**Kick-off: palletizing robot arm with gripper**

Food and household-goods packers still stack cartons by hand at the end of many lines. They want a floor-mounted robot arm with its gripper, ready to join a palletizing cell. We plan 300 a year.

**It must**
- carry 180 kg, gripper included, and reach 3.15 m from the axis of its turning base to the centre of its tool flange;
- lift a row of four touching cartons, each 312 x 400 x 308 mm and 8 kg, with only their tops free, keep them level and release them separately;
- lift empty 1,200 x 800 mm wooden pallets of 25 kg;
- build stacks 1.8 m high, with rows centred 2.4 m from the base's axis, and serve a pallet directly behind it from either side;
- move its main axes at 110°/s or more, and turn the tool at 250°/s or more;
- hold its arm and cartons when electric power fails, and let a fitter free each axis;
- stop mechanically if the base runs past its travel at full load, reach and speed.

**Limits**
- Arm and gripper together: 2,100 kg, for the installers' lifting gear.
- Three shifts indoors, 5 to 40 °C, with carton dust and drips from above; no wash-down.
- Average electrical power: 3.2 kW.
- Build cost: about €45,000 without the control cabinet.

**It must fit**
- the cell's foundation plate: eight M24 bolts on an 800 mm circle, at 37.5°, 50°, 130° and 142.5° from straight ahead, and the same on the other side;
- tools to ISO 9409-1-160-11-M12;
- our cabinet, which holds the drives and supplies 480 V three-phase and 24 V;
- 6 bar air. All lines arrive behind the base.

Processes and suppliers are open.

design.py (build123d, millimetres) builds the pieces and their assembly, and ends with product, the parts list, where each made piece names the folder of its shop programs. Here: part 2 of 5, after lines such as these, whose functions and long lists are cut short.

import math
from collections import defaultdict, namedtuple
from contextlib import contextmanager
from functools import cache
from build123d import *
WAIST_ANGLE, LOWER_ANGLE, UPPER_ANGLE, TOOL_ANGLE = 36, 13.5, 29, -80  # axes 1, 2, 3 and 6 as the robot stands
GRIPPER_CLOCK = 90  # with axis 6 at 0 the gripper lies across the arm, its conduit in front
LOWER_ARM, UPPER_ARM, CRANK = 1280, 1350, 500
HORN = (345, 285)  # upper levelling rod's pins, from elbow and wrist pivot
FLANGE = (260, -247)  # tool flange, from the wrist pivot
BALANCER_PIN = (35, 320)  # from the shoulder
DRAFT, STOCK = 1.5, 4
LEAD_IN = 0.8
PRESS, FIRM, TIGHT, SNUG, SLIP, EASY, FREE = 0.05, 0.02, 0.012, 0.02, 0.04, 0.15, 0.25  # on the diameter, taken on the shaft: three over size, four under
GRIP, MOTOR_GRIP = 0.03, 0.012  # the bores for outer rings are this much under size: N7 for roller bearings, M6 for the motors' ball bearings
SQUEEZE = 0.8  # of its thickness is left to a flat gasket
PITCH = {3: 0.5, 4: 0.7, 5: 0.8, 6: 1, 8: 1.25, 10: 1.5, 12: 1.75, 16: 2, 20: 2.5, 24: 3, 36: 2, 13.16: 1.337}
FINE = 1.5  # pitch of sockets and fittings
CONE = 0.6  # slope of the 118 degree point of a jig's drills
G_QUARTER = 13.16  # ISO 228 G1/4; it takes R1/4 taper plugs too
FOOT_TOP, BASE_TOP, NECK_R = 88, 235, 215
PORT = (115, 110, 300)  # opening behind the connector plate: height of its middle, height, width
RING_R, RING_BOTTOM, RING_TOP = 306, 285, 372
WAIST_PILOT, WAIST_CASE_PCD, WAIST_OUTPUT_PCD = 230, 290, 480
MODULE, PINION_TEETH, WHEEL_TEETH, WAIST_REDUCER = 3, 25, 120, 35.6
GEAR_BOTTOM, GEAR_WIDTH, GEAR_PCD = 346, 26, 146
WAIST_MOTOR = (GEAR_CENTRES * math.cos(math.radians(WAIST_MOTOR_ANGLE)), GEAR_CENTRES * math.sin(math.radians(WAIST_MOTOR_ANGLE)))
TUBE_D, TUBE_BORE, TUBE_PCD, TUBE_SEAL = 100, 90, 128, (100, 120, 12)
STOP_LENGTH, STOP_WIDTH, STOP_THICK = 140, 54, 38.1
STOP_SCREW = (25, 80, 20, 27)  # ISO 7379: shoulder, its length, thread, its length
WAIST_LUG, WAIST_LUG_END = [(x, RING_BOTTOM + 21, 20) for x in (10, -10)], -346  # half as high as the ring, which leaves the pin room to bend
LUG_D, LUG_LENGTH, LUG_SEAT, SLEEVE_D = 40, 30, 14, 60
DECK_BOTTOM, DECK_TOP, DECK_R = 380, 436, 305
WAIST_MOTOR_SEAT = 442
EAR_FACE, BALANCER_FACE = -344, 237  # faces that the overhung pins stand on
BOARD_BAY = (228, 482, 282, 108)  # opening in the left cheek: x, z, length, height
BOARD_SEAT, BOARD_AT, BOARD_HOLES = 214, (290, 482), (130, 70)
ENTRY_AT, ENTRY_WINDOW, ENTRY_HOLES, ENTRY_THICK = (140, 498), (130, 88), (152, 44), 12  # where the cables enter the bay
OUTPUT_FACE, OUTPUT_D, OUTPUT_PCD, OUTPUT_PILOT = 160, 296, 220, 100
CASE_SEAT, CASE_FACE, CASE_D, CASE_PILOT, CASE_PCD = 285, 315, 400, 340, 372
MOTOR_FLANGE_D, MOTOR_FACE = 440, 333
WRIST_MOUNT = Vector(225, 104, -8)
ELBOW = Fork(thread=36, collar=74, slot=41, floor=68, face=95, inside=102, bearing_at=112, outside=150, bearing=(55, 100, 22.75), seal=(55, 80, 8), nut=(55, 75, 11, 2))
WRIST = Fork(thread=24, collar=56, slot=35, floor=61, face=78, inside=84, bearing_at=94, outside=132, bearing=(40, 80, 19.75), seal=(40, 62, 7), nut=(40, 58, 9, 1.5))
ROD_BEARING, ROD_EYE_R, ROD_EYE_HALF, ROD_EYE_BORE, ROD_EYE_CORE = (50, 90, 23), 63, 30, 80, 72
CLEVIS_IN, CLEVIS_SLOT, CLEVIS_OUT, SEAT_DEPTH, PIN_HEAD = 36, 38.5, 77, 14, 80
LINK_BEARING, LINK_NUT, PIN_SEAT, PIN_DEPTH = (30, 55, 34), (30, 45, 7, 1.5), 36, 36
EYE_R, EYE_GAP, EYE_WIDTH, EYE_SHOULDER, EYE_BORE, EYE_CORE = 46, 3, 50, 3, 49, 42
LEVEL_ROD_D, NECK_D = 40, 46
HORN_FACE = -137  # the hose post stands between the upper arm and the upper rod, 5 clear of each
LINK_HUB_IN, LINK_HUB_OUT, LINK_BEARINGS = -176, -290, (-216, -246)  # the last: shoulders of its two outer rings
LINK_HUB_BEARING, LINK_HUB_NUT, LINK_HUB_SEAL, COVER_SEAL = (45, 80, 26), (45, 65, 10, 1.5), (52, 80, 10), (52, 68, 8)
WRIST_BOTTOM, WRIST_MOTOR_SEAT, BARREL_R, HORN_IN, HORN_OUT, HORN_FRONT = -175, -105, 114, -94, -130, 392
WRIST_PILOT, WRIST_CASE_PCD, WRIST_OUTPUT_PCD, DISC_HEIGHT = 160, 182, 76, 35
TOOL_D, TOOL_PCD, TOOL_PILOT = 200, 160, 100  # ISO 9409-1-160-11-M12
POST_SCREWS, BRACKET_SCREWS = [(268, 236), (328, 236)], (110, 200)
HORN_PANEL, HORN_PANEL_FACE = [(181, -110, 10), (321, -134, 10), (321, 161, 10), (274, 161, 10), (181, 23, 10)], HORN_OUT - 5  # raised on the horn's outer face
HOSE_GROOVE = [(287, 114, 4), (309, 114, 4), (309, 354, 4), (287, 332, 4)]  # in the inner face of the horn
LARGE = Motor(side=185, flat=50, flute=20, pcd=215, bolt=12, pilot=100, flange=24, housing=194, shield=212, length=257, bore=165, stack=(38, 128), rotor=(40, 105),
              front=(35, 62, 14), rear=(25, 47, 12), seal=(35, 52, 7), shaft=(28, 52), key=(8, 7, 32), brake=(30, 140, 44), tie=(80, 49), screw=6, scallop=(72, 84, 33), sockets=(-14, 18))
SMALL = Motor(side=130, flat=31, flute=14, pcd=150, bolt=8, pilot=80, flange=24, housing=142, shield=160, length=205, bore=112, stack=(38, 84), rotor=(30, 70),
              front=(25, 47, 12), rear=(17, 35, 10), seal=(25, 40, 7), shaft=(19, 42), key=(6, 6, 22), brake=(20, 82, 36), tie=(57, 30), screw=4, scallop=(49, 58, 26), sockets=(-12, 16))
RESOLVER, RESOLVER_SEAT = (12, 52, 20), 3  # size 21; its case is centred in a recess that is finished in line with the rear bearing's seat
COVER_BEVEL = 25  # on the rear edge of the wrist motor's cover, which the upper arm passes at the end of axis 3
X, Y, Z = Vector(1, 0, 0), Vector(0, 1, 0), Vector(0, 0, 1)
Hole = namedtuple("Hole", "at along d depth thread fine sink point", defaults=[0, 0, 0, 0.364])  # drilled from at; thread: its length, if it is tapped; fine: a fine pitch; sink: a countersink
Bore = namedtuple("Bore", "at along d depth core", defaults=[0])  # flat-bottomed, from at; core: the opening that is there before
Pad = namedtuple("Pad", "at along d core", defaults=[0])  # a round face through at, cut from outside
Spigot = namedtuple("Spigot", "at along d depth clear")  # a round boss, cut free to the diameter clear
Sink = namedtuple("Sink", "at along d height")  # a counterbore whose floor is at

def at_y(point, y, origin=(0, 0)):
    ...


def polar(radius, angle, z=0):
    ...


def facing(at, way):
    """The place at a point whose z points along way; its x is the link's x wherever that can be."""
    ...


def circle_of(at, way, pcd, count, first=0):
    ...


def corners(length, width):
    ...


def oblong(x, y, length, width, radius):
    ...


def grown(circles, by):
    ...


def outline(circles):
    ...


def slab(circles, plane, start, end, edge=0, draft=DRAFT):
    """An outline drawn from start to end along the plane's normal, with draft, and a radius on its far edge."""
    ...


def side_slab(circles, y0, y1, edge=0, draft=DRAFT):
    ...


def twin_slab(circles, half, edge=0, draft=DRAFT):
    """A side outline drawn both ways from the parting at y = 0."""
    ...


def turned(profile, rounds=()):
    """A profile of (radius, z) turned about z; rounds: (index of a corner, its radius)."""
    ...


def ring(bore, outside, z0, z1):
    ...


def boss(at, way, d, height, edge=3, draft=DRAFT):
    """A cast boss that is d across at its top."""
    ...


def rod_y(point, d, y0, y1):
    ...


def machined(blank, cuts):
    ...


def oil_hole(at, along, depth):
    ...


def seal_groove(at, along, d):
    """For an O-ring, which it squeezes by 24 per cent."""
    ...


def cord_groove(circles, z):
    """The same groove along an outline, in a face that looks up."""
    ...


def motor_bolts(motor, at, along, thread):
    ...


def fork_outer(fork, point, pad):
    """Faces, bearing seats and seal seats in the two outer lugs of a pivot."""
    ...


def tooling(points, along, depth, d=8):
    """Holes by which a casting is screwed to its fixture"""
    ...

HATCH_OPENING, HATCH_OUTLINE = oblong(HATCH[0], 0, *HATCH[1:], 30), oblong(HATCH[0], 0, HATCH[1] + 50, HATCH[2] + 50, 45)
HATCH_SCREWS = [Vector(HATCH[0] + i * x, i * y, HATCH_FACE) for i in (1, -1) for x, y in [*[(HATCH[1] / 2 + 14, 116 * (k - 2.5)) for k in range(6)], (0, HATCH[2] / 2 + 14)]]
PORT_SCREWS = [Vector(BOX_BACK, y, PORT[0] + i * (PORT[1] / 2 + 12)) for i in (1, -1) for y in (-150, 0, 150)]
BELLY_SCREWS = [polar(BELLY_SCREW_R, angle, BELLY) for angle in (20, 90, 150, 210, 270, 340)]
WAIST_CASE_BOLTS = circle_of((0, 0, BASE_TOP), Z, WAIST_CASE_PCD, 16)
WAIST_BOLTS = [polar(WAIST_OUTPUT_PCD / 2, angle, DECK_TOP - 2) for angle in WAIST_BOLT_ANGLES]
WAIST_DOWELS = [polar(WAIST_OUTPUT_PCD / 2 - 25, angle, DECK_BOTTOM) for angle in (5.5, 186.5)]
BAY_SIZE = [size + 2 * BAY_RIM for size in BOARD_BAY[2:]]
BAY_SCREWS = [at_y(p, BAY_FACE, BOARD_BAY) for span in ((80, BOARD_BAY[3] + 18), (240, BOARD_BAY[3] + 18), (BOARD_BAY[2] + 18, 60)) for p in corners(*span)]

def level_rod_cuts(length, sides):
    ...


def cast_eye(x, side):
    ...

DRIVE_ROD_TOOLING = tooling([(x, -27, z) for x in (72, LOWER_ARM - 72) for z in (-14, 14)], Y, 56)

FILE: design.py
DRIVE_ROD_CUTS = [cut for x in (0, LOWER_ARM) for cut in (Pad(Vector(x, -ROD_EYE_HALF, 0), Y, 2 * ROD_EYE_R + 4, ROD_EYE_BORE),
                                                         Bore(Vector(x, -ROD_EYE_HALF, 0), Y, ROD_BEARING[1] - GRIP, ROD_EYE_HALF + ROD_BEARING[2] / 2, ROD_EYE_BORE),
                                                         Hole(Vector(x, ROD_EYE_HALF, 0), -Y, ROD_EYE_BORE, 2 * ROD_EYE_HALF + STOCK + 1, sink=ROD_EYE_BORE + 2 * LEAD_IN))]


@cache
def drive_rod_outer():
    with BuildPart() as rod:
        add(twin_slab([(0, 0, 45), (LOWER_ARM, 0, 45)], 27, 18))
        for x in (0, LOWER_ARM):
            r = ROD_EYE_R - 1
            add(facing((x, 0, 0), -Y) * turned([(0, -ROD_EYE_HALF), (r, -ROD_EYE_HALF), (ROD_EYE_R, 0), (r, ROD_EYE_HALF + STOCK), (0, ROD_EYE_HALF + STOCK)], [(1, 2), (3, 4)]))
    return rod.part


def drive_rod_room():
    return Part([rod_y((x, 0), ROD_EYE_CORE, -70, 70).solid() for x in (0, LOWER_ARM)])


def make_drive_rod():
    return machined(drive_rod_outer() - drive_rod_room(), DRIVE_ROD_CUTS + DRIVE_ROD_TOOLING)


# ---- Wrist housing, on the wrist pivot
WRIST_SEAT, WRIST_MOTOR = Vector(FLANGE[0], 0, WRIST_BOTTOM), Vector(FLANGE[0], 0, WRIST_MOTOR_SEAT)
WRIST_TOOLING = tooling([(160, HORN_IN, 45), (320, HORN_IN, -10), (210, HORN_IN, 110), (250, HORN_IN, 30), (345, HORN_IN, 155), (350, HORN_IN, 226)], -Y, HORN_IN - HORN_PANEL_FACE + 2)
WRIST_FILLER = oil_hole(WRIST_SEAT + (BARREL_R, 0, 38), -X, 48)
HORN_SINK = Sink(at_y(HORN, HORN_IN - 8), -Y, 46, 8)
WRIST_GAUGE_ANGLE = 15  # with axis 6 at 0, a two-pin gauge enters the barrel and the turning disc here
WRIST_GAUGE = Hole(WRIST_SEAT + polar(BARREL_R, WRIST_GAUGE_ANGLE, 12), polar(-1, WRIST_GAUGE_ANGLE), 8, 12, point=CONE)
WRIST_CUTS = [*fork_outer(WRIST, (0, 0), 120), WRIST_FILLER, Pad(at_y(HORN, HORN_FACE), Y, 84), Bore(at_y(HORN, HORN_FACE), Y, LINK_BEARING[0], HORN_IN - HORN_FACE + 1), HORN_SINK,
              Pad(WRIST_SEAT, Z, 2 * BARREL_R + 6, 152), Bore(WRIST_SEAT, Z, WRIST_PILOT, 31, 152), *[Hole(p, Z, 8, 24, 18) for p in circle_of(WRIST_SEAT, Z, WRIST_CASE_PCD, 12, 15)],
              Pad(WRIST_MOTOR, -Z, 176, 72), Bore(WRIST_MOTOR, -Z, SMALL.pilot, 26, 72), *motor_bolts(SMALL, WRIST_MOTOR, -Z, 14),
              Hole(WRIST_MOUNT, -Z, 6, 20, 14), *[Hole(at_y(p, HORN_IN), -Y, 8, 22, 16) for p in POST_SCREWS], *[Hole(Vector(HORN_FRONT, -106, z), -X, 8, 22, 16) for z in BRACKET_SCREWS]]


@cache
def wrist_outer():
    with BuildPart() as housing:
        underside = [(0, 0, 56), (185, -130, 40), (315, -130, 40)]
        add(side_slab([*underside, (HORN[0] - 8, HORN[1] + 14, 54), (45, 110, -60)], HORN_IN, HORN_OUT, 8))
        add(side_slab(HORN_PANEL, HORN_OUT + 1, HORN_PANEL_FACE, 3, 20))
        add(side_slab([*underside, (300, -85, 40)], -HORN_IN, -HORN_OUT, 8))
        add(twin_slab([(185, -134, 30), (300, -140, 24), (135, -112, 12)], 110))
        with Locations((FLANGE[0], 0)):
            add(turned([(0, WRIST_BOTTOM - STOCK), (BARREL_R, WRIST_BOTTOM - STOCK), (BARREL_R, WRIST_MOTOR_SEAT - 3), (86, WRIST_MOTOR_SEAT - 3), (85, WRIST_MOTOR_SEAT + STOCK),
                        (0, WRIST_MOTOR_SEAT + STOCK)], [(2, 10)]))
        for side in (1, -1):
            add(boss(Y * (side * WRIST.inside), Y * side, 114, WRIST.outside - WRIST.inside + STOCK))
        add(side_slab(oblong(WRIST_MOUNT.X, WRIST_MOUNT.Z - 20, 60, 40, 6), -HORN_IN + 1, 118, 2, 0))
        add(boss(at_y(HORN, -110), -Y, 76, -110 - HORN_FACE + STOCK, 0))
        add(side_slab(oblong(HORN_FRONT - 20, sum(BRACKET_SCREWS) / 2, 40, 130, 8), HORN_IN - 1, -122, 3, 0))  # pad for the tool bracket
    return housing.part


@cache
def wrist_room():
    with BuildPart() as room:
        with Locations((FLANGE[0], 0)):
            add(turned([(0, WRIST_BOTTOM - 40), (76, WRIST_BOTTOM - 40), (76, WRIST_MOTOR_SEAT - 25), (36, WRIST_MOTOR_SEAT - 25), (36, WRIST_MOTOR_SEAT + 30), (0, WRIST_MOTOR_SEAT + 30)], [(2, 10)]))
        add(side_slab(HOSE_GROOVE, HORN_IN + 5, HORN_IN - 25, 3, 0))
        add(rod_y((0, 0), WRIST.seal[1] - 2 * STOCK, -WRIST.outside - 40, WRIST.outside + 40))
    return room.part


def make_wrist_housing():
    return machined(wrist_outer() - wrist_room(), [*WRIST_CUTS, *WRIST_TOOLING, WRIST_GAUGE])


# ---- Turned pieces. outer and inner are profiles of (radius, z); threads (d, pitch, from, to); grooves (d, from, to); fillets (d, z, radius) at the foot of a seat
Turning = namedtuple("Turning", "outer inner threads grooves socket fillets", defaults=[(), (), (), 0, ()])  # socket: a hexagon in the upper end
SOCKET_DEPTH = 14


def steps(start, *lengths, hollow=False, edge=0.5):
    """A stepped profile from start: each (diameter, end). Edges that stand out are chamfered."""
    points, way = [], -1 if hollow else 1
    for k, (d, end) in enumerate(lengths):
        free = k == 0 or way * (d - lengths[k - 1][0]) > 2 * edge
        points += [(d / 2 - way * edge, start), (d / 2, start + edge)] if free else [(d / 2, start)]
        free = k == len(lengths) - 1 or way * (d - lengths[k + 1][0]) > 2 * edge
        points += [(d / 2, end - edge), (d / 2 - way * edge, end)] if free else [(d / 2, end)]
        start = end
    return points


def bores(start, *lengths):
    return steps(start, *lengths, hollow=True)


def socket_hole(piece):
    return Hole(Z * piece.outer[-1][1], -Z, piece.socket + 0.5, SOCKET_DEPTH + 5)


def about_z(profile, fillets=()):
    return turned([(0, profile[0][1]), *profile, (0, profile[-1][1])], [(profile.index((d / 2, z)) + 1, radius) for d, z, radius in fillets])


def on_lathe(piece, cuts=()):
    with BuildPart() as part:
        add(about_z(piece.outer, piece.fillets))
        if piece.inner:
            add(about_z(piece.inner), mode=Mode.SUBTRACT)
        for d, z0, z1 in piece.grooves:
            add(ring(d, d + 20, z0, z1), mode=Mode.SUBTRACT)
        if piece.socket:
            with BuildSketch(Plane.XY.offset(piece.outer[-1][1])):
                RegularPolygon(piece.socket / 2, 6, major_radius=False)
            extrude(amount=-SOCKET_DEPTH, mode=Mode.SUBTRACT)
    return machined(part.part, [*cuts, socket_hole(piece)] if piece.socket else cuts)


def screwed_shaft(thread, tip, foot, *lengths, threads=(), socket=17):
    """A shaft with a threaded tip and a relief; its pilot begins at foot."""
    relief = foot - 2.5 * PITCH[thread]
    return Turning(steps(tip, (thread, foot), *lengths), (), [(thread, PITCH[thread], tip, relief), *threads], [(thread - 1.5 * PITCH[thread], relief, foot)], socket)


def stub_shaft(fork, *beyond, **more):
    """A pivot's shaft, with z counted from the middle plane. A ground pilot aims it, and its thread draws its collar into the arm's ground cone"""
    nut_at, end = fork.bearing_at + fork.bearing[2], fork.outside - 2
    shaft = screwed_shaft(fork.thread, fork.slot + 1, fork.floor + 1, (fork.bearing[0] - SNUG, fork.face), (fork.collar, fork.inside - 1), (fork.bearing[0] + FIRM, nut_at - 1),
                          (fork.nut[0], end), *beyond, **more)
    k = shaft.outer.index(((fork.bearing[0] - SNUG) / 2, fork.face))
    cone = [(shaft.outer[k][0], fork.face - (fork.collar - fork.bearing[0]) / 2), (fork.collar / 2, fork.face)]
    return shaft._replace(outer=[*shaft.outer[:k], *cone, *shaft.outer[k + 3:]], threads=[*shaft.threads, (fork.nut[0], fork.nut[3], end, nut_at - 1)])


def eye_journal(face):
    """The end of a pin that stands on that face: a sliding seat for an eye's bearing, and the thread of the nut that clamps it."""
    return [(LINK_BEARING[0] - SNUG, face + PIN_NUT_AT - 1), (LINK_NUT[0], face + PIN_END)]


def eye_thread(face):
    return [(LINK_NUT[0], LINK_NUT[3], face + PIN_END, face + PIN_NUT_AT - 1)]


PIN_COLLAR = EYE_GAP + EYE_SHOULDER
PIN_NUT_AT = PIN_COLLAR + LINK_BEARING[2]
PIN_END = PIN_NUT_AT + LINK_NUT[2] + 3
LINK_SHOULDER, LINK_NUT_AT = -LINK_BEARINGS[0] - LINK_HUB_BEARING[2], -LINK_BEARINGS[1] + LINK_HUB_BEARING[2]
LINK_PIN = Turning(steps(-PIN_DEPTH, (PIN_SEAT + PRESS, 0), (46, PIN_COLLAR), *eye_journal(0)), threads=eye_thread(0))
LINK_PIN_THREAD = Hole(Z * -PIN_DEPTH, Z, 12, 28, 22)
HORN_GRIP = HORN_SINK.at.Y - HORN_FACE  # the horn's pin has a head: its nut draws horn, spacer and bearing together with 35 kN
HORN_PIN = Turning(steps(-HORN_GRIP - 7, (HORN_SINK.d - 1, -HORN_GRIP), *eye_journal(0)), threads=eye_thread(0), socket=14)
HORN_SPACER = Turning(steps(0, (46, PIN_COLLAR)), bores(0, (LINK_BEARING[0] + 0.1, PIN_COLLAR)))
SHAFT_HEXAGON = (46, 22)  # across flats and long: both elbow shafts are tightened to 1000 Nm, so that their collars stay down up to 1750 Nm of bending
LEFT_ELBOW_SHAFT = stub_shaft(ELBOW, (COVER_SEAL[0], BALANCER_FACE), (41, BALANCER_FACE + PIN_COLLAR), *eye_journal(BALANCER_FACE), threads=eye_thread(BALANCER_FACE), socket=0)
RIGHT_ELBOW_SHAFT = stub_shaft(ELBOW, (COVER_SEAL[0], LINK_SHOULDER), (LINK_HUB_BEARING[0] - SNUG, LINK_NUT_AT - 1), (LINK_HUB_NUT[0], LINK_NUT_AT + 13), socket=24,
                               threads=[(LINK_HUB_NUT[0], LINK_HUB_NUT[3], LINK_NUT_AT + 13, LINK_NUT_AT - 1)])._replace(fillets=[(LINK_HUB_BEARING[0] - SNUG, LINK_SHOULDER, 1.4)])
WRIST_SHAFT = stub_shaft(WRIST)
ROD_PILOT = ROD_BEARING[0] - 0.07  # the press closes the bush by 0.02, which leaves 0.05 of play; the pin goes in with MoS2 paste
ROD_PIN = screwed_shaft(ELBOW.thread, -CLEVIS_OUT + 1, -CLEVIS_IN - SEAT_DEPTH, (ROD_PILOT, -CLEVIS_IN), (ROD_BEARING[0] - SNUG, CLEVIS_IN), (PIN_HEAD - SNUG, CLEVIS_OUT), socket=19)
FORK_BUSH = Turning(steps(-CLEVIS_OUT - 3, (PIN_HEAD + 6, -CLEVIS_OUT), (PIN_HEAD + PRESS, -CLEVIS_IN)), bores(-CLEVIS_OUT - 3, (32, -CLEVIS_IN - SEAT_DEPTH), (ROD_BEARING[0], -CLEVIS_IN)))
FORK_BUSH_THREAD = Hole(Z * (-CLEVIS_IN - SEAT_DEPTH), -Z, ELBOW.thread, 30, 30)  # the pin's shoulder lands here, so that turned sizes alone give the rod its end play
THRUST_WASHER = Turning(steps(ROD_BEARING[2] / 2, (62, 15), (ROD_EYE_BORE - 1, CLEVIS_IN - 0.1)), bores(ROD_BEARING[2] / 2, (ROD_BEARING[0] + 0.1, CLEVIS_IN - 0.1)))
ROD_RING = Turning(steps(ROD_BEARING[2] / 2, (ROD_BEARING[1] + PRESS, ROD_EYE_HALF)), bores(ROD_BEARING[2] / 2, (ROD_EYE_BORE, ROD_EYE_HALF)))


def cap(bore, spigot, inside, d, *hub):
    """A cover that is tapped into a bearing's bore, with its brim on z = 0; a lever fits under the brim's edge."""
    return Turning(steps(-spigot, (bore + FIRM, 0), (d - 8, 2), (d, 5), *hub, edge=1), [(inside / 2, -spigot), (inside / 2, 1)])


EYE_CAP = cap(LINK_BEARING[1], EYE_WIDTH - EYE_SHOULDER - LINK_BEARING[2], EYE_BORE, 74)
BEARING_CAP = cap(WRIST.bearing[1], 10, 72, 98)
ELBOW_COVER = cap(ELBOW.bearing[1], 10, 92, 124, (82, 12))._replace(inner=bores(-10, (92, 1), (COVER_SEAL[1], 1 + COVER_SEAL[2]), (COVER_SEAL[0] + 2, 12)))
TUBE_FLANGE, TUBE_TOP = BASE_TOP - 8, DECK_TOP - 4
TUBE_NOSE = [(TUBE_D / 2, TUBE_TOP - 6), (TUBE_D / 2 - 2, TUBE_TOP)]  # it opens the seal's lip on the way in
CABLE_TUBE = Turning(steps(TUBE_FLANGE - 8, (144, TUBE_FLANGE), (TUBE_D, TUBE_TOP))[:-2] + TUBE_NOSE, steps(TUBE_FLANGE - 8, (TUBE_BORE, TUBE_TOP), hollow=True, edge=2))
TUBE_HOLES = [Hole(p, Z, 6.6, 9) for p in circle_of(Z * (TUBE_FLANGE - 8), Z, TUBE_PCD, 4, 45)]
STOP_LUG = screwed_shaft(24, -LUG_SEAT - 28, -LUG_SEAT, (LUG_D - EASY, LUG_LENGTH))
TURNING_DISC = Turning(steps(0, (TOOL_D, 22), (130, DISC_HEIGHT), edge=1), bores(0, (TOOL_PILOT, 8), (50 + SLIP, DISC_HEIGHT)))
DISC_BOLTS, (TOOL_DOWEL, *TOOL_HOLES) = circle_of(Z * 19, Z, WRIST_OUTPUT_PCD, 8), circle_of(Z * 0, Z, TOOL_PCD, 12, 60)
TOOL_BOLTS, DISC_DOWEL = TOOL_HOLES[::2], Hole(TOOL_DOWEL, Z, 12, 14)
DISC_GAUGE = WRIST_GAUGE._replace(at=polar(TOOL_D / 2, WRIST_GAUGE_ANGLE - GRIPPER_CLOCK, 11), along=polar(-1, WRIST_GAUGE_ANGLE - GRIPPER_CLOCK))
DISC_CUTS = [*[Hole(p, Z, 12, 22, 22) for p in TOOL_HOLES], *[Hole(p, Z, 11, 17) for p in DISC_BOLTS], *[Sink(p, Z, 17.5, 11) for p in DISC_BOLTS]]


def make_link_pin():
    return on_lathe(LINK_PIN, [LINK_PIN_THREAD])


def make_horn_pin():
    return on_lathe(HORN_PIN)


def make_horn_spacer():
    return on_lathe(HORN_SPACER)


def make_left_elbow_shaft():
    across, length = SHAFT_HEXAGON
    with BuildPart() as shaft:
        add(on_lathe(LEFT_ELBOW_SHAFT))
        with Locations((0, 0, BALANCER_FACE - length)), PolarLocations(across / 2, 6):
            Box(10, 30, length, align=(Align.MIN, Align.CENTER, Align.MIN), mode=Mode.SUBTRACT)
    return shaft.part


def make_right_elbow_shaft():
    return on_lathe(RIGHT_ELBOW_SHAFT)


def make_wrist_shaft():
    return on_lathe(WRIST_SHAFT)


def make_rod_pin():
    return on_lathe(ROD_PIN)


def make_fork_bush():
    return on_lathe(FORK_BUSH, [FORK_BUSH_THREAD])


def make_thrust_washer():
    return on_lathe(THRUST_WASHER)


def make_rod_ring():
    return on_lathe(ROD_RING)


def make_eye_cap():
    return on_lathe(EYE_CAP)


def make_bearing_cap():
    return on_lathe(BEARING_CAP)


def make_elbow_cover():
    return on_lathe(ELBOW_COVER)


def make_cable_tube():
    return on_lathe(CABLE_TUBE, TUBE_HOLES)


def make_stop_lug():
    return on_lathe(STOP_LUG)


def make_turning_disc():
    return on_lathe(TURNING_DISC, [*DISC_CUTS, DISC_DOWEL, DISC_GAUGE])


# ---- First stage of the waist drive
# No machine grinds teeth, so they are finish-hobbed in tempered steel and then nitrided, which no quench warps
# The overhung pinion's teeth are hobbed with 0.015 of crown along their width; they are drawn straight
BACKLASH, GEAR_BORE, NITRIDED_DEPTH = 0.12, 124, 0.4
PINION_TOP, PINION_END = -10, GEAR_BOTTOM - 1 - WAIST_MOTOR_SEAT  # from the motor's face
PINION_FACE, PINION_SEAT = PINION_END + GEAR_WIDTH + 2, PINION_END + 38
CENTRE_GEAR = Turning(steps(0, (MODULE * (WHEEL_TEETH + 2), GEAR_WIDTH), edge=0.2), bores(0, (GEAR_BORE, 12), (310, GEAR_WIDTH)))
GEAR_HOLES = [Hole(p, -Z, 9, 13) for p in circle_of(Z * 12, Z, GEAR_PCD, 6)]
PINION = Turning(steps(PINION_END, (MODULE * (PINION_TEETH + 2), PINION_FACE), (56, PINION_TOP), edge=0.2), bores(PINION_END, (44, PINION_SEAT), (LARGE.shaft[0], PINION_TOP)))


def gear_teeth(teeth, z0, z1):
    """An involute wheel with a tooth on +x."""
    pitch, pressure = MODULE * teeth / 2, math.radians(20)
    base, root, tip = pitch * math.cos(pressure), pitch - 1.25 * MODULE, pitch + MODULE
    involute = lambda angle: math.tan(angle) - angle
    half = lambda r: math.degrees((math.pi * MODULE / 2 - BACKLASH) / (2 * pitch) + involute(pressure) - involute(math.acos(min(base / r, 1))))
    radii, edges = [root + (tip - root) * k / 6 for k in range(7)], []
    for k in range(teeth):
        rise, fall = ([polar(r, 360 * k / teeth + side * half(r)) for r in radii] for side in (-1, 1))
        edges += [Edge.make_spline(rise), Edge.make_line(rise[-1], fall[-1]), Edge.make_spline(fall[::-1]), Edge.make_line(fall[0], polar(root, 360 * (k + 1) / teeth - half(root)))]
    with BuildPart() as wheel:
        extrude(Pos(0, 0, z0) * Face(Wire(edges)), amount=z1 - z0, dir=Z)
    return wheel.part


def keyway(motor, z0, z1):
    width, height, _ = motor.key
    return Pos(0, 0, z0) * Solid.make_box(motor.shaft[0] / 2 + height / 2, width, z1 - z0, Plane((0, -width / 2, 0)))


def make_centre_gear():
    return machined(gear_teeth(WHEEL_TEETH, 0, GEAR_WIDTH) - about_z(CENTRE_GEAR.inner), GEAR_HOLES)


def make_pinion():
    with BuildPart() as pinion:
        add(gear_teeth(PINION_TEETH, PINION_END, PINION_FACE))
        add(about_z(PINION.outer[4:]))
        add([about_z(PINION.inner), keyway(LARGE, PINION_END, 0)], mode=Mode.SUBTRACT)
    return pinion.part


# ---- Motor flange of the shoulder, with z counted from the middle plane
CASE_BORE, FLANGE_SPIGOT = 270, 13
CASE_BOLTS = circle_of(Z * MOTOR_FACE, Z, CASE_PCD, 16, 11.25)
OIL_PORTS = [Vector(0, y, MOTOR_FACE) for y in (162, -162)]
MOTOR_FLANGE_CUTS = [Spigot(Z * (CASE_FACE - FLANGE_SPIGOT), Z, CASE_BORE - SLIP, FLANGE_SPIGOT, MOTOR_FLANGE_D + 6), Pad(Z * MOTOR_FACE, -Z, 256, 92),
                     Bore(Z * MOTOR_FACE, -Z, LARGE.pilot, MOTOR_FACE - CASE_FACE + FLANGE_SPIGOT + 0.5, 92)]
MOTOR_FLANGE_HOLES = [*[Hole(p, -Z, 13.5, 19) for p in CASE_BOLTS], *motor_bolts(LARGE, Z * MOTOR_FACE, -Z, 17),  # blind, as oil stands behind them
                      *[Hole(p, -Z, G_QUARTER, 18, 18) for p in OIL_PORTS]]


def motor_flange_blank():
    r, bottom, parting, top = MOTOR_FLANGE_D / 2, CASE_FACE - FLANGE_SPIGOT, CASE_FACE - STOCK, MOTOR_FACE + STOCK
    return turned([(46.3, bottom), (CASE_BORE / 2 + STOCK, bottom), (CASE_BORE / 2 + STOCK + 1, parting), (r + 0.5, parting), (r, MOTOR_FACE), (125, MOTOR_FACE), (124, top),
                   (46.7, top), (46, parting)], [(4, 4)])


def make_motor_flange():
    return machined(motor_flange_blank(), MOTOR_FLANGE_CUTS + MOTOR_FLANGE_HOLES)


# ---- Servo motors
MOTOR_PILOT, MOTOR_SPIGOT, COVER_WALL, GASKET = 6, 3, 5, 0.8  # the gasket as squeezed
STATOR_STEP = 4  # the housing's bore is this much smaller before the stator, which is bonded against that shoulder
Socket = namedtuple("Socket", "hole flange pitch shell height")  # with a square flange and four M3 screws
MOTOR_SOCKETS, SOCKET_FLANGE, SOCKET_TAIL = {"M23": Socket(20, 28, 22.6, 23, 18), "M12": Socket(12, 20, 14, 12, 16)}, 3, 13


def quartered(circles):
    return [(*tuple(Vector(x, y).rotate(Axis.Z, 90 * k))[:2], r) for k in range(4) for x, y, r in circles]


def fluted(motor):
    """The housing's section: a square whose corners are hollowed for the flange bolts."""
    edge, corner = motor.side / 2 - 8, motor.pcd / 2 * math.sqrt(0.5) + motor.bolt / 3
    return quartered([(edge, motor.flat, 8), (corner, corner, -motor.flute), (motor.flat, edge, 8)])


def ties(motor, z, across=False):
    return [Vector(y, x, z) if across else Vector(x, y, z) for x, y in corners(2 * motor.tie[0], 2 * motor.tie[1])]


def sunk_screws(points, along, d, depth, through):
    """Counterbores of that depth at points, and clearance holes below them."""
    return [cut for p in points for cut in (Sink(p + along * depth, along, 1.5 * d + 2, depth), Hole(p + along * depth, along, round(1.1 * d, 1), through - depth + 1))]


def front_shield_cuts(motor):
    front, back = Z * -MOTOR_PILOT, Z * (motor.flange + MOTOR_SPIGOT)
    return [Spigot(front, Z, motor.pilot - SNUG, MOTOR_PILOT, 1.4 * motor.side), Spigot(back, -Z, motor.bore - STATOR_STEP - EASY, MOTOR_SPIGOT, 1.4 * motor.side),
            Bore(back, -Z, motor.front[1] - MOTOR_GRIP, motor.front[2] + MOTOR_SPIGOT + 0.2), Bore(front, Z, motor.seal[1], motor.flange - motor.front[2] + MOTOR_PILOT + 0.5),
            *[Hole(p, Z, motor.bolt + 1, motor.flange + 1) for p in circle_of(Z * 0, Z, motor.pcd, 4, 45)], *sunk_screws(ties(motor, 0), Z, motor.screw, 7, motor.flange),
            o_ring_groove(motor), housing_grooves(motor)[0]]


def housing_grooves(motor):
    """In the front and the rear shield, between the spigot and the screws."""
    return [seal_groove(Z * z, way, motor.bore + 5.5) for z, way in ((motor.flange, -Z), (motor.housing, Z))]


def o_ring_groove(motor):
    return seal_groove(Z * 0, Z, motor.pilot + 10)


def flange_outline(motor):
    return oblong(0, 0, motor.side, motor.side, motor.flute + 2)


def front_shield(motor):
    return machined(slab(flange_outline(motor), Plane.XY, -MOTOR_PILOT, motor.flange + MOTOR_SPIGOT, draft=0), front_shield_cuts(motor))


def housing_holes(motor):
    return [Hole(p, way, motor.screw, 21, 16) for z, way in ((motor.flange, Z), (motor.housing, -Z)) for p in ties(motor, z)]


def housing_bore(motor):
    return bores(motor.flange, (motor.bore - STATOR_STEP, motor.stack[0]), (motor.bore, motor.housing))


def motor_housing(motor):
    blank = slab(fluted(motor), Plane.XY, motor.flange, motor.housing, draft=0)
    return machined(blank - about_z(housing_bore(motor)), housing_holes(motor))


def lead_way(motor, z):
    return Vector(0, motor.bore / 2 - 8, z)


def brake_screws(motor, z):
    return circle_of(Z * z, Z, motor.brake[1] - 12, 3, 30)


def resolver_screws(z):
    return circle_of(Z * z, Z, RESOLVER[1] + 10, 2)


def earth_screw(motor):
    return Vector(-46, 0, motor.shield)


def rear_shield_cuts(motor):
    front, thick = Z * (motor.housing - MOTOR_SPIGOT), motor.shield - motor.housing
    return [Spigot(front, Z, motor.bore - EASY, MOTOR_SPIGOT, 1.25 * motor.side), Bore(front, Z, motor.rear[1] - MOTOR_GRIP, MOTOR_SPIGOT + motor.rear[2]),
            Bore(Z * motor.shield, -Z, RESOLVER[1], RESOLVER_SEAT), Bore(Z * (motor.shield - RESOLVER_SEAT), -Z, motor.rear[1] - 5, thick - RESOLVER_SEAT - motor.rear[2] + 0.5),
            Hole(lead_way(motor, motor.shield), -Z, 13, thick + 4), housing_grooves(motor)[1],
            *sunk_screws(ties(motor, motor.shield), -Z, motor.screw, 7, thick), *sunk_screws(brake_screws(motor, motor.shield), -Z, motor.screw, 7, thick + MOTOR_SPIGOT),
            *[Hole(p, -Z, 3, 11, 8) for p in resolver_screws(motor.shield)], *[Hole(p, -Z, motor.screw, 15, 12) for p in ties(motor, motor.shield, True)],
            Hole(earth_screw(motor), -Z, 4, 13, 10)]


def rear_shield(motor):
    return machined(slab(fluted(motor), Plane.XY, motor.housing - MOTOR_SPIGOT, motor.shield, draft=0), rear_shield_cuts(motor))


def socket_seats(motor):
    """Power and signal socket, on a milled pad on the side of the cover, which is thick enough for blind threads."""
    return [Vector(x, motor.side / 2 + 5, motor.shield + 21) for x in motor.sockets]


def socket_face(motor):
    return Pad(socket_seats(motor)[0] - X * motor.sockets[0], -Y, 80)


def socket_screws(motor):
    return [seat + at_y(p, 0) for seat, socket in zip(socket_seats(motor), MOTOR_SOCKETS.values()) for p in corners(socket.pitch, socket.pitch)]


def socket_holes(motor):
    return [*[Hole(p, -Y, socket.hole, 15) for p, socket in zip(socket_seats(motor), MOTOR_SOCKETS.values())], *[Hole(p, -Y, 3, 7.5, 6) for p in socket_screws(motor)]]


def cover_holes(motor):
    rim = motor.shield + GASKET
    return [*[Sink(p, -Z, 1.5 * motor.screw + 2, motor.length - rim - 29) for p in ties(motor, rim + 29, True)], *[Hole(p, Z, round(1.1 * motor.screw, 1), 30) for p in ties(motor, rim, True)]]


def cover_inside(motor):
    edge, (x, y, r) = motor.side / 2 - COVER_WALL - 6, motor.scallop
    corner = [(edge, y - r - 7, 6), (x, y, -r), (x - r - 7, edge, 6)]
    return [(u * x, v * y, r) for u, v in ((1, 1), (-1, 1), (-1, -1), (1, -1)) for x, y, r in corner[::u * v]]


def label_field(motor, z):
    """A round, raised field in the cover's end; the wall keeps its thickness under it."""
    return boss(Z * (z - 1), Z, motor.side / 2, 2.5, 1)


def bevelled(motor, shape, wall=0):
    """Only the wrist motor's cover has the bevel."""
    foot = facing((-motor.side / 2, 0, motor.length - COVER_BEVEL), (Z - X).normalized())
    return shape - foot * ring(0, motor.side, -wall, COVER_BEVEL) if motor is SMALL else shape


def cover_outer(motor):
    rim, seat = motor.shield + GASKET - 3, socket_seats(motor)[1]
    with BuildPart() as cover:
        add(slab(fluted(motor), Plane.XY, rim, motor.length, 5, 1))
        add(slab(oblong(0, seat.Y - 3, 2 * seat.X + 24, 12, 1.5), Plane.XY, rim, seat.Z + 16, draft=1))
        add(label_field(motor, motor.length))
    return bevelled(motor, cover.part)

def cover_room(motor):
    ceiling = motor.length - COVER_WALL
    return bevelled(motor, slab(cover_inside(motor), Plane.XY, motor.shield - 5, ceiling, 3) + label_field(motor, ceiling), COVER_WALL)


def motor_cover(motor):
    return machined(cover_outer(motor) - cover_room(motor), [Pad(Z * (motor.shield + GASKET), Z, 1.3 * motor.side), socket_face(motor), *cover_holes(motor), *socket_holes(motor)])


def sheet(circles, thickness, holes=(), windows=()):
    """A flat piece on z = 0; holes are (x, y, diameter)."""
    with BuildPart() as part:
        with BuildSketch():
            add(Face(outline(circles), [outline(window) for window in windows]))
            for x, y, d in holes:
                with Locations((x, y)):
                    Circle(d / 2, mode=Mode.SUBTRACT)
        extrude(amount=thickness)
    return part.part


def cover_gasket(motor):
    return sheet(fluted(motor), GASKET / SQUEEZE, [(p.X, p.Y, motor.screw + 0.5) for p in ties(motor, 0, True)], [cover_inside(motor)])


def brake_foot(motor):
    return motor.housing - MOTOR_SPIGOT - motor.brake[2]


def hub_ends(motor):
    return brake_foot(motor) - 2, brake_foot(motor) + 20


def motor_shaft_shape(motor):
    shoulder, hub_end = hub_ends(motor)
    return Turning(steps(-motor.shaft[1], (motor.shaft[0] - SNUG, PINION_TOP), (motor.front[0] + TIGHT, motor.flange), (motor.rotor[0] + 4, motor.stack[0]),
                         (motor.rotor[0] + PRESS, motor.stack[1] + 2), (motor.rotor[0] - 2, shoulder), (motor.brake[0] + PRESS, hub_end), (motor.brake[0] - 0.5, motor.housing),
                         (motor.rear[0] + TIGHT, motor.shield), (RESOLVER[0] + TIGHT, motor.shield + RESOLVER[2])))


def key_seat(motor):
    """Where the key lies: its z points out of the shaft."""
    return Plane(origin=(motor.shaft[0] / 2 - 4, 0, PINION_TOP - 3 - motor.key[2] / 2), x_dir=Z, z_dir=X).location


def key(motor):
    width, height, length = motor.key
    return sheet([(x * (length - width) / 2, 0, width / 2) for x in (1, -1)], height)


def shaft_end_hole(motor):
    return Hole(Z * -motor.shaft[1], Z, motor.screw + 2, 24, 18)


def motor_shaft(motor):
    return on_lathe(motor_shaft_shape(motor), [shaft_end_hole(motor)]) - key_seat(motor) * key(motor)


def stator(motor):
    (z0, z1), inside, outside = motor.stack, motor.rotor[1] / 2 + 0.8, (motor.bore - EASY) / 2  # bonded, as a hot housing would let a shrink fit go
    return turned([(inside, z0), (inside + 2, z0), (inside + 2, z0 - 9), (outside - 4, z0 - 9), (outside - 4, z0), (outside, z0),
                   (outside, z1), (outside - 4, z1), (outside - 4, z1 + 9), (inside + 2, z1 + 9), (inside + 2, z1), (inside, z1)], [(k, 3) for k in (2, 3, 8, 9)])


def rotor(motor):
    return ring(*motor.rotor, *motor.stack)


def brake_holes(motor):
    return [Hole(p, -Z, motor.screw, 16, 13) for p in brake_screws(motor, motor.housing - MOTOR_SPIGOT)]


def brake(motor):
    (bore, d, length), z = motor.brake, brake_foot(motor)
    return machined(ring(bore + 23, d, z, z + length) - ring(0, d - 20, z + 5, z + 11), brake_holes(motor))


def brake_hub(motor):
    """Pressed against the shaft's shoulder before the brake goes on; the disc slides on its hexagon."""
    bore, (z0, z1) = motor.brake[0], hub_ends(motor)
    return (hexagon(bore + 14, z0, z1) & about_z(steps(z0, (bore + 21, z1), edge=3))) - ring(0, bore, z0, z1)


def brake_disc(motor):
    (bore, d, _), z = motor.brake, brake_foot(motor)
    return ring(0, d - 22, z + 5.2, z + 10.8) - hexagon(bore + 14 + SLIP, *hub_ends(motor))


def make_large_front_shield():
    return front_shield(LARGE)


def make_large_motor_housing():
    return motor_housing(LARGE)


def make_large_rear_shield():
    return rear_shield(LARGE)


def make_large_motor_cover():
    return motor_cover(LARGE)


def make_large_cover_gasket():
    return cover_gasket(LARGE)


def make_large_motor_shaft():
    return motor_shaft(LARGE)


def make_small_front_shield():
    return front_shield(SMALL)


def make_small_motor_housing():
    return motor_housing(SMALL)


def make_small_rear_shield():
    return rear_shield(SMALL)


def make_small_motor_cover():
    return motor_cover(SMALL)


def make_small_cover_gasket():
    return cover_gasket(SMALL)


def make_small_motor_shaft():
    return motor_shaft(SMALL)


def make_resolver_stator():
    return machined(ring(31, RESOLVER[1] - SNUG, 0.5 - RESOLVER_SEAT, RESOLVER[2]) + ring(31, RESOLVER[1] + 18, 0, 3), [Hole(p, Z, 3.4, 3) for p in resolver_screws(0)])


def make_resolver_rotor():
    return ring(RESOLVER[0], 30, 0, RESOLVER[2] - 1)


def flanged_socket(socket):
    """The leads are drawn out through its hole and soldered in the open; it then goes straight home, without turning."""
    flange = sheet(oblong(0, 0, socket.flange, socket.flange, 2.5), SOCKET_FLANGE, [(*p, 3.2) for p in corners(socket.pitch, socket.pitch)])
    return flange + ring(0, socket.hole - FREE, -SOCKET_TAIL, 0) + ring(0, socket.shell, SOCKET_FLANGE, socket.height)


def make_m23_socket():
    return flanged_socket(MOTOR_SOCKETS["M23"])


def make_m12_socket():
    return flanged_socket(MOTOR_SOCKETS["M12"])


# ---- Bought reducers; their discs, pins, bearings and seals stay inside them
WAIST_CASE_THREADS = [*[Hole(p, Z, 16, 34, 28) for p in WAIST_CASE_BOLTS], *[Hole(hole.at + Z * 8, Z, 6, 18, 14) for hole in TUBE_HOLES]]
WAIST_OUTPUT_THREADS = [Hole(Vector(p.X, p.Y, DECK_BOTTOM), -Z, 20, 38, 30) for p in WAIST_BOLTS]
WAIST_INPUT_THREADS = [Hole(hole.at + Z * (GEAR_BOTTOM - 12), -Z, 8, 20, 16) for hole in GEAR_HOLES]
WAIST_FLOOR, WAIST_STEP, WAIST_BORES = RING_BOTTOM + 8, GEAR_BOTTOM - 11, (480, 560)
GEAR_ROOM = [(0, 0, 190), (*WAIST_MOTOR, 48)]
OUTPUT_END, OUTPUT_SINK = 296, 21
OUTPUT_BOLTS = circle_of(Z * (OUTPUT_END - OUTPUT_SINK), Z, OUTPUT_PCD, 12, 15)
DECK_SEAL, TUBE_GROOVE = grown(GEAR_ROOM, 8), seal_groove(Z * TUBE_FLANGE, Z, TUBE_D + 10)
CASE_GROOVE, WRIST_GROOVE = seal_groove(Z * CASE_FACE, -Z, 350), seal_groove(Z * 0, -Z, WRIST_PILOT + 6)
OUTPUT_GROOVES = {"Inner": seal_groove(Z * OUTPUT_FACE, Z, WRIST_GROOVE.d), "Outer": seal_groove(Z * OUTPUT_FACE, Z, 260)}  # on both sides of the bolts, which stand in oil
WRIST_OUTPUT = FLANGE[1] + DISC_HEIGHT - WRIST_BOTTOM
WRIST_CASE_BOLTS = circle_of(Z * -25, Z, WRIST_CASE_PCD, 12, 15)
WRIST_OUTPUT_THREADS = [Hole(Vector(p.X, p.Y, WRIST_OUTPUT), Z, 10, 22, 17) for p in DISC_BOLTS]


def waist_carrier(play):
    return ring(0, WAIST_BORES[0] - 2 * play, WAIST_FLOOR + play, DECK_BOTTOM) + ring(0, WAIST_BORES[1] - 2 * play, WAIST_STEP + play, DECK_BOTTOM)


def make_waist_reducer_case():
    with BuildPart() as case:
        add(turned([(TUBE_D / 2 + 0.1, TUBE_FLANGE), ((WAIST_PILOT - SLIP) / 2, TUBE_FLANGE), ((WAIST_PILOT - SLIP) / 2, BASE_TOP), (NECK_R - 2, BASE_TOP), (NECK_R, BASE_TOP + 4), (NECK_R, RING_BOTTOM),
                    (RING_R, RING_BOTTOM), (RING_R, RING_TOP), (TUBE_D / 2 + 0.1, RING_TOP)], [(5, 10), (6, 8), (7, 3)]))
        add(waist_carrier(0), mode=Mode.SUBTRACT)
        with PolarLocations(RING_R + 14, 8, 52.5, 120), Locations((0, 0, RING_BOTTOM + 20)):  # flutes on both flanks
            Cylinder(26, 100, mode=Mode.SUBTRACT)
        with PolarLocations(RING_R + 14, 8, 202.5, 120), Locations((0, 0, RING_BOTTOM + 20)):
            Cylinder(26, 100, mode=Mode.SUBTRACT)
        add(side_slab(WAIST_LUG, 20 - RING_R, WAIST_LUG_END, 3, 0))
    stop_holes = [Hole(polar(RING_R, 15 * k - 37.5, 316), polar(-1, 15 * k - 37.5), 16, 16) for k in range(6)]  # for bolt-on stops
    return machined(case.part, [*WAIST_CASE_THREADS, *stop_holes, TUBE_GROOVE])


def make_waist_reducer_output():
    rooms = [Pos(x, y) * ring(0, 2 * r, GEAR_BOTTOM - 6, DECK_BOTTOM) for x, y, r in GEAR_ROOM]
    carrier = waist_carrier(0.05) - ring(0, 164, WAIST_FLOOR, DECK_BOTTOM) - rooms - cord_groove(DECK_SEAL, DECK_BOTTOM)
    return machined(carrier, WAIST_OUTPUT_THREADS + [Hole(p, -Z, 12, 16) for p in WAIST_DOWELS])


def make_waist_reducer_input():
    return machined(ring(108, 163.9, WAIST_FLOOR + 0.05, GEAR_BOTTOM) + ring(108, GEAR_BORE - SLIP, GEAR_BOTTOM, GEAR_BOTTOM + 8), WAIST_INPUT_THREADS)


def make_shoulder_reducer_case():
    case = on_lathe(Turning(steps(OUTPUT_FACE + 25, (CASE_PILOT - 4, CASE_SEAT - 20), (CASE_PILOT - SNUG, CASE_SEAT), (CASE_D, CASE_FACE)), bores(OUTPUT_FACE + 25, (CASE_BORE, CASE_FACE))))
    oil_way = slab([(p.X, p.Y, 9) for p in OIL_PORTS], Plane.XY, OUTPUT_END, CASE_FACE + 1, draft=0)
    return machined(case - oil_way, [CASE_GROOVE, *[Hole(p, -Z, 13.5, MOTOR_FACE - CASE_SEAT) for p in CASE_BOLTS]])


def make_shoulder_reducer_output():
    shape = Turning(steps(OUTPUT_FACE - 8, (OUTPUT_PILOT - SNUG, OUTPUT_FACE), (OUTPUT_D, OUTPUT_FACE + 24.9), (CASE_BORE - 0.1, OUTPUT_END)), bores(236, (47, OUTPUT_END)))
    return on_lathe(shape, [*OUTPUT_GROOVES.values(), *sunk_screws([p + Z * OUTPUT_SINK for p in OUTPUT_BOLTS], -Z, 16, OUTPUT_SINK, OUTPUT_END - OUTPUT_FACE)])


def input_gear(motor, d, end):
    """A reducer's input gear, on the motor's shaft."""
    shape = Turning(steps(end, (d, PINION_TOP)), bores(end, (15, -motor.shaft[1] - 16), (motor.screw + 2.6, -motor.shaft[1] - 1), (motor.shaft[0], PINION_TOP)))
    return on_lathe(shape) - keyway(motor, -motor.shaft[1], 0)


def make_shoulder_reducer_input():
    return input_gear(LARGE, 46, -94)


def make_wrist_reducer_case():
    return on_lathe(Turning(steps(-25, (TOOL_D, 0), (WRIST_PILOT - SNUG, 30)), bores(-25, (130, 30))), [WRIST_GROOVE, *[Hole(p, Z, 9, 25) for p in WRIST_CASE_BOLTS]])


def make_wrist_reducer_output():
    return on_lathe(Turning(steps(WRIST_OUTPUT - 5, (50 - SLIP, WRIST_OUTPUT), (140, -25.1), (129.9, 26)), bores(-4, (33, 26))), WRIST_OUTPUT_THREADS)


def make_wrist_reducer_input():
    return input_gear(SMALL, 32, -70)


# ---- Balancer, along z from its upper eye
CAN_D, CAN_WALL, CAN_START, CAN_END, CAN_END_WIDTH = 209.55, 4.76, 60, 700, 24
CAN_BORE, CAN_SEAT, CAN_SEATS = 200.4, 201, (CAN_START, CAN_END - CAN_END_WIDTH)
SHANK_END = 90
BALANCER_ROD_D, GUIDE_BORE, GUIDE_D = 37.9, 38.05, 44  # the chrome brings the rod to 37.94, and the press closes the bush to 38
PISTON_AT, PISTON_WIDTH, PISTON_DISH = 160, 20, 70
BAND_GROOVE = (CAN_BORE - 3.1, 6 - PISTON_DISH, 15.7 - PISTON_DISH)  # for guide tape 9.5 x 1.5
SPRING_GUIDE_D, SPRING_GUIDE_BORE, SPRING_GUIDE_LENGTH = 116, 106, 160
SPRINGS = {"outer": (192, 18, 9.5, 622, "right"), "inner": (148, 14, 13, 668, "left")}  # outside diameter, wire, active coils, free length, hand
SPRING_FITTED = CAN_END - CAN_END_WIDTH - PISTON_AT - PISTON_WIDTH + PISTON_DISH
BALANCER_LINE = at_y(BALANCER_PIN, 0) - (Z * LOWER_ARM).rotate(Axis.Y, LOWER_ANGLE)
BALANCER_ROD = round(BALANCER_LINE.length - SHANK_END - PISTON_AT - PISTON_WIDTH, 2)
CAN_SCREWS = [polar(CAN_D / 2, 60 * k, z + CAN_END_WIDTH / 2) for z in CAN_SEATS for k in range(6)]
CAN_HOLES = [Hole(p, Vector(-p.X, -p.Y).normalized(), 8.4, CAN_WALL + 1) for p in CAN_SCREWS]
CAN_THREADS = [Hole(hole.at + hole.along * (CAN_D - CAN_SEAT) / 2, hole.along, 8, 19, 14) for hole in CAN_HOLES]
JACK_HOLES = [Hole(p, Z, 10, CAN_END_WIDTH, CAN_END_WIDTH) for p in circle_of(Z * CAN_START, Z, 160, 2)]  # each takes a filter, or a screw that holds the springs while the balancer is changed
PISTON_VENTS = [Hole(p, Z, 16, PISTON_WIDTH + 9) for p in circle_of(Z * 0, Z, 66, 6)]  # the air changes sides here, and only the rod's volume passes the filters
BALANCER_HEAD = Turning(steps(CAN_START, (CAN_SEAT - EASY, CAN_START + CAN_END_WIDTH), (88, SHANK_END + 16)), bores(CAN_START, (70, SHANK_END), (21, SHANK_END + 16)))
BALANCER_FOOT = Turning(steps(CAN_END - CAN_END_WIDTH - 16, (SPRING_GUIDE_BORE + 2 * PRESS, CAN_END - CAN_END_WIDTH), (CAN_SEAT - EASY, CAN_END)), bores(CAN_END - CAN_END_WIDTH - 16, (GUIDE_D, CAN_END)))
PISTON = Turning(steps(2 - PISTON_DISH, (CAN_BORE - 1, PISTON_WIDTH - PISTON_DISH), (SPRING_GUIDE_D, PISTON_WIDTH + 8)),
                 bores(2 - PISTON_DISH, (92, 0), (23, PISTON_WIDTH), (BALANCER_ROD_D + 0.2, PISTON_WIDTH + 8)), grooves=[BAND_GROOVE])
SPRING_GUIDE = Turning(steps(-SPRING_GUIDE_LENGTH, (SPRING_GUIDE_D, 0), edge=2), bores(-SPRING_GUIDE_LENGTH, (SPRING_GUIDE_BORE, 0)))
BALANCER_ROD_HOLES = [Hole(Z * 0, Z, 20, 44, 36), Hole(Z * BALANCER_ROD, -Z, 20, 44, 36)]
BALANCER_EYE_CUTS = [*level_rod_cuts(0, (1,)), Pad(X * SHANK_END, -X, 60), Hole(X * SHANK_END, -X, 20, 43, 38)]


def make_balancer_can():
    return machined(ring(CAN_BORE, CAN_D, CAN_START, CAN_END) - [ring(0, CAN_SEAT, z, z + CAN_END_WIDTH) for z in CAN_SEATS], CAN_HOLES)


def make_balancer_head():
    return on_lathe(BALANCER_HEAD, CAN_THREADS[:6] + JACK_HOLES)


def make_balancer_foot():
    return on_lathe(BALANCER_FOOT, CAN_THREADS[6:])


def make_piston():
    return on_lathe(PISTON, PISTON_VENTS)


def make_guide_band():
    d, z0, z1 = BAND_GROOVE
    return ring(d, CAN_BORE - 0.1, z0 + 0.1, z1 - 0.1)


def make_spring_guide():
    return on_lathe(SPRING_GUIDE)


def make_balancer_rod():
    return machined(ring(0, BALANCER_ROD_D, 0, BALANCER_ROD), BALANCER_ROD_HOLES)


def balancer_eye_outer():
    return cast_eye(0, 1) + facing((0, 0, 0), X) * turned([(0, 0), (NECK_D / 2, 0), (NECK_D / 2, SHANK_END + STOCK - 1), (0, SHANK_END + STOCK)])


def make_balancer_eye():
    return machined(balancer_eye_outer() - rod_y((0, 0), EYE_CORE, -60, 60), BALANCER_EYE_CUTS)


def make_outer_spring():
    d, wire, *_ = SPRINGS["outer"]
    return ring(d - 2 * wire, d, 0, SPRING_FITTED)


def make_inner_spring():
    d, wire, *_ = SPRINGS["inner"]
    return ring(d - 2 * wire, d, 0, SPRING_FITTED)


def make_guide_bush():
    return ring(GUIDE_BORE, GUIDE_D + PRESS, 0, 38)


def make_breather():
    """Its dome is porous."""
    return ring(0, 10, -8, 0) + hexagon(14, 0, 4) + boss(Z * 4, Z, 12, 6, 2) - ring(0, 6, -8, 8)


# ---- Covers, brackets and boards
COVER, PLATE, STRAP = 3.04, 4.76, 6.35  # sheet thicknesses
COVER_GASKET = 1.6  # as squeezed
PORT_SOCKETS = [(0, -25), (-52, -25), (-92, -25), (50, -25), (88, -25)]  # motor power, robot signals, tool signals, air twice; across and up
BOARD_SIZE, STANDOFF = (140, 80), 6
RELEASE_SIZE, RELEASE_AT, BUTTONS = (96, 60), (88, 14), (-30, -10, 10, 30)  # brake release board, on the bay cover
RELEASE_HOLES, RELEASE_STANDOFF = corners(87, 40), 12
GUARD_THICK, GUARD_WELL = 7.94, 15  # each button lies 4 deep in a well that only a fingertip enters
KEY_HOLE = 10
BATTERY_AT, BATTERY_SIZE = (-100, 22), (76, 48)
SIGNAL_D, ENTRY_CABLES, ENTRY_SLOT = 7.9, (32, 16, 0, -16, -32), oblong(0, 0, 24, 82, 8)  # the cables to J1 to J5, their heights, and the slot that passes their plugs
AXES = (1, 2, 3, 6)
CONTROL_NETS = ["+24V", "TXP", "RXP", "0VB", "24VB", "BRK", "GND", "TXN", "RXN", "0VB", "SCREEN", "BRK"]  # pins from the controller: supply, serial link and brakes
RELEASE_NETS = ["BRK", "BRK", "24VB", "0VB", *[f"BRK{axis}" for axis in AXES]]  # pins between the two boards
# Pins to a motor; pins n and n + 6 are a pair in a screen of its own: excitation, sine, cosine, winding thermistor, the screens' drain wires, brake
MOTOR_NETS = {axis: [f"EXCP{bank}", f"SIN{axis}", f"COS{axis}", f"PTC{axis}", "SCREEN", f"BRK{axis}", f"EXCN{bank}", "GND", "GND", "GND", "SCREEN", "0VB"] for axis, bank in zip(AXES, "1122")}
TOOL_BRACKET, TOOL_SOCKET, TOOL_AIR = (-122, 112, 45, 240), (0, 185), [(28, 125), (28, 75)]  # y0, y1, z0, z1; the others y, z
POST_D, POST_WALL, POST_ENDS, CONDUIT_D = 44.45, 1.6, (356, 510), 40
Bend = namedtuple("Bend", "radius angle bearing")
POST_ELBOW, HOLDER_ELBOW = Bend(90, 75, 0), Bend(45, 60, -60)
POST_AT = (302, HORN_IN - POST_D / 2)  # the upper arm passes on one side, its levelling rod on the other


def angled(length, height, width, thickness):
    """Sheet bent once, its heel on the y axis: one leg lies along +x, the other rises along +z."""
    with BuildPart() as part:
        with BuildSketch(Plane.XZ) as section:
            Polygon((0, 0), (length, 0), (length, thickness), (thickness, thickness), (thickness, height), (0, height), align=None)
            fillet(section.vertices().sort_by_distance((0, 0))[0], 2 * thickness)
            fillet(section.vertices().sort_by_distance((thickness, thickness))[0], thickness)
        extrude(amount=width / 2, both=True)
    return part.part


def pierced(part, holes, thickness):
    return machined(part, [Sink(Vector(x, y, thickness + 0.5), Z, d, thickness + 1) for x, y, d in holes])


def make_bottom_cover():
    return sheet([(p.X, p.Y, 16) for p in BELLY_SCREWS], COVER, [(p.X, p.Y, 6.6) for p in BELLY_SCREWS])


def make_hatch_cover():
    """It seals the cable housing from above; what runs down the cable tube leaves under the base."""
    return sheet(HATCH_OUTLINE, COVER, [(p.X, p.Y, 6.6) for p in HATCH_SCREWS])


PORT_OUTLINE, PORT_HOLES = oblong(0, 0, PORT[2] + 44, PORT[1] + 44, 8), [(p.Y, p.Z - PORT[0], 6.6) for p in PORT_SCREWS]
BAY_OUTLINE, BAY_HOLES = oblong(0, 0, *BAY_SIZE, 22), [(p.X - BOARD_BAY[0], p.Z - BOARD_BAY[1], 6.6) for p in BAY_SCREWS]
PORT_SHELLS = {"Power": (40, 26, 22), "Signal": (23, 20, 20), "Bus": (16, 14, 18)}  # the harness's own sockets: thread, length outside and inside the plate
PORT_THREADS = [Hole(Vector(*p, PLATE), -Z, 16, PLATE, PLATE, FINE) for p in PORT_SOCKETS[3:]]


def connector_plate_blank():
    return sheet(PORT_OUTLINE, PLATE, PORT_HOLES + [(*p, d + 0.4) for p, (d, *_) in zip(PORT_SOCKETS, PORT_SHELLS.values())])


def rear_socket(d, outside, inside):
    """It is crimped to the harness on the bench, and goes through the plate from behind."""
    return ring(0, d, -outside, PLATE + inside) + ring(0, d + 6, PLATE, PLATE + 4)


def socket_nut(d, *_):
    return hexagon(d + 6, -5, 0) - ring(0, d, -5, 0)


def make_connector_plate():
    return machined(connector_plate_blank(), PORT_THREADS)


def make_connector_gasket():
    return sheet(PORT_OUTLINE, COVER_GASKET / SQUEEZE, PORT_HOLES, [oblong(0, 0, PORT[2], PORT[1], 16)])


def make_bay_cover():
    x, y = RELEASE_AT
    small = [(x + u, y + v, 3.4) for u, v in RELEASE_HOLES] + [(BATTERY_AT[0] + u, BATTERY_AT[1], 3.4) for u in (-34, 34)]
    return sheet(BAY_OUTLINE, COVER, BAY_HOLES + small + [(x + u, y, KEY_HOLE) for u in BUTTONS])


def make_bay_gasket():
    return sheet(BAY_OUTLINE, COVER_GASKET / SQUEEZE, BAY_HOLES, [oblong(0, 0, *BOARD_BAY[2:], 16)])


def make_measurement_board():
    return sheet(oblong(0, 0, *BOARD_SIZE, 3), 1.6, [(x, y, 3.2) for x, y in corners(*BOARD_HOLES)])


def make_brake_release_board():
    return sheet(oblong(0, 0, *RELEASE_SIZE, 3), 1.6, [(x, y, 3.2) for x, y in RELEASE_HOLES])


BATTERY_THREADS = [Hole(X * x, -Z, 3, 8, 6) for x in (-34, 34)]


def make_battery():
    return machined(slab(oblong(0, 0, *BATTERY_SIZE, 6), Plane.XY, 0, -18, 3, 0), BATTERY_THREADS)


def make_cable_entry():
    return sheet(oblong(0, 0, ENTRY_HOLES[0] + 20, ENTRY_WINDOW[1] + 20, 20), ENTRY_THICK, [(*p, 6.6) for p in corners(*ENTRY_HOLES)], [ENTRY_SLOT])


def make_entry_grommet():
    """It is slit to each hole, and closes round the laid cables."""
    return sheet(grown(ENTRY_SLOT, 0.3), ENTRY_THICK, [(0, y, SIGNAL_D) for y in ENTRY_CABLES])


GUARD_HOLES = [*[Hole(Vector(p), Z, 3.4, GUARD_THICK + 1) for p in RELEASE_HOLES], *[Hole(X * x, Z, GUARD_WELL, GUARD_THICK + 1) for x in BUTTONS]]


def button_guard_blank():
    return sheet(oblong(0, 0, RELEASE_SIZE[0] + 8, 56, 6), GUARD_THICK)


def make_button_guard():
    return machined(button_guard_blank(), GUARD_HOLES)


def make_key_cap():
    """A hollow collar seals its hole in the bay cover. Key and stem hang on a conical web 0.5 thick, which gives 2 mm under about 2 N; the stem ends 0.4 short of a brake release switch."""
    tip, r = COVER + RELEASE_STANDOFF - 5.4, KEY_HOLE / 2
    collar = [(r + 2, -1.2), (r + 2, 0), (r + 0.3, 0), (r + 0.3, COVER), (r + 0.8, COVER), (r - 0.4, COVER + 1.5), (r - 1, COVER + 1.5), (r - 1, 0)]
    return turned([(0, -4), (3.5, -4), (3.5, -3.3), (r + 0.6, -1.2), *collar, (r - 0.1, -1.2), (3.5, -2.6), (2.5, -2.6), (2.5, tip), (0, tip)], [(1, 0.5)])


STOP_EYE = Hole(Z * 0, Z, STOP_SCREW[0] + 0.5, STOP_THICK + 1)


def stop_pin_blank():
    return sheet([(0, y, STOP_WIDTH / 2) for y in (0, STOP_LENGTH)], STOP_THICK)


def make_stop_pin():
    return machined(stop_pin_blank(), [STOP_EYE])


WAIST_BRACKET_SIZE, WAIST_BRACKET_HOLES = (72, 62, 40, PLATE), [(58, y, 6.6) for y in (-10, 10)]


def make_waist_bracket():
    return pierced(angled(*WAIST_BRACKET_SIZE), WAIST_BRACKET_HOLES, PLATE)


def on_bracket(y, z):
    """From the wrist's y and z to the tool bracket's own x and y."""
    return TOOL_BRACKET[1] - y, z - (TOOL_BRACKET[2] + TOOL_BRACKET[3]) / 2


TOOL_BRACKET_SIZE = (TOOL_BRACKET[1] - TOOL_BRACKET[0], 36, TOOL_BRACKET[3] - TOOL_BRACKET[2], PLATE)
TOOL_BRACKET_TAB = (20, 60, 30)  # on its bent edge, for a cable tie: where it begins, width, length
TOOL_BRACKET_HOLES = [(*on_bracket(-106, z), 9) for z in BRACKET_SCREWS]
TOOL_BRACKET_THREADS = [Hole(Vector(*on_bracket(*p), PLATE), -Z, 16, PLATE, PLATE, FINE) for p in TOOL_AIR]
JUNCTION_SCREWS = [on_bracket(TOOL_SOCKET[0] + y, TOOL_SOCKET[1]) for y in (-32, 32)]
TOOL_BRACKET_HOLES += [(*p, 6.6) for p in JUNCTION_SCREWS] + [(*on_bracket(*TOOL_SOCKET), 24)]
JUNCTION_THREADS = [Hole(X * x, Z, 6, 16, 13) for x in (-32, 32)]
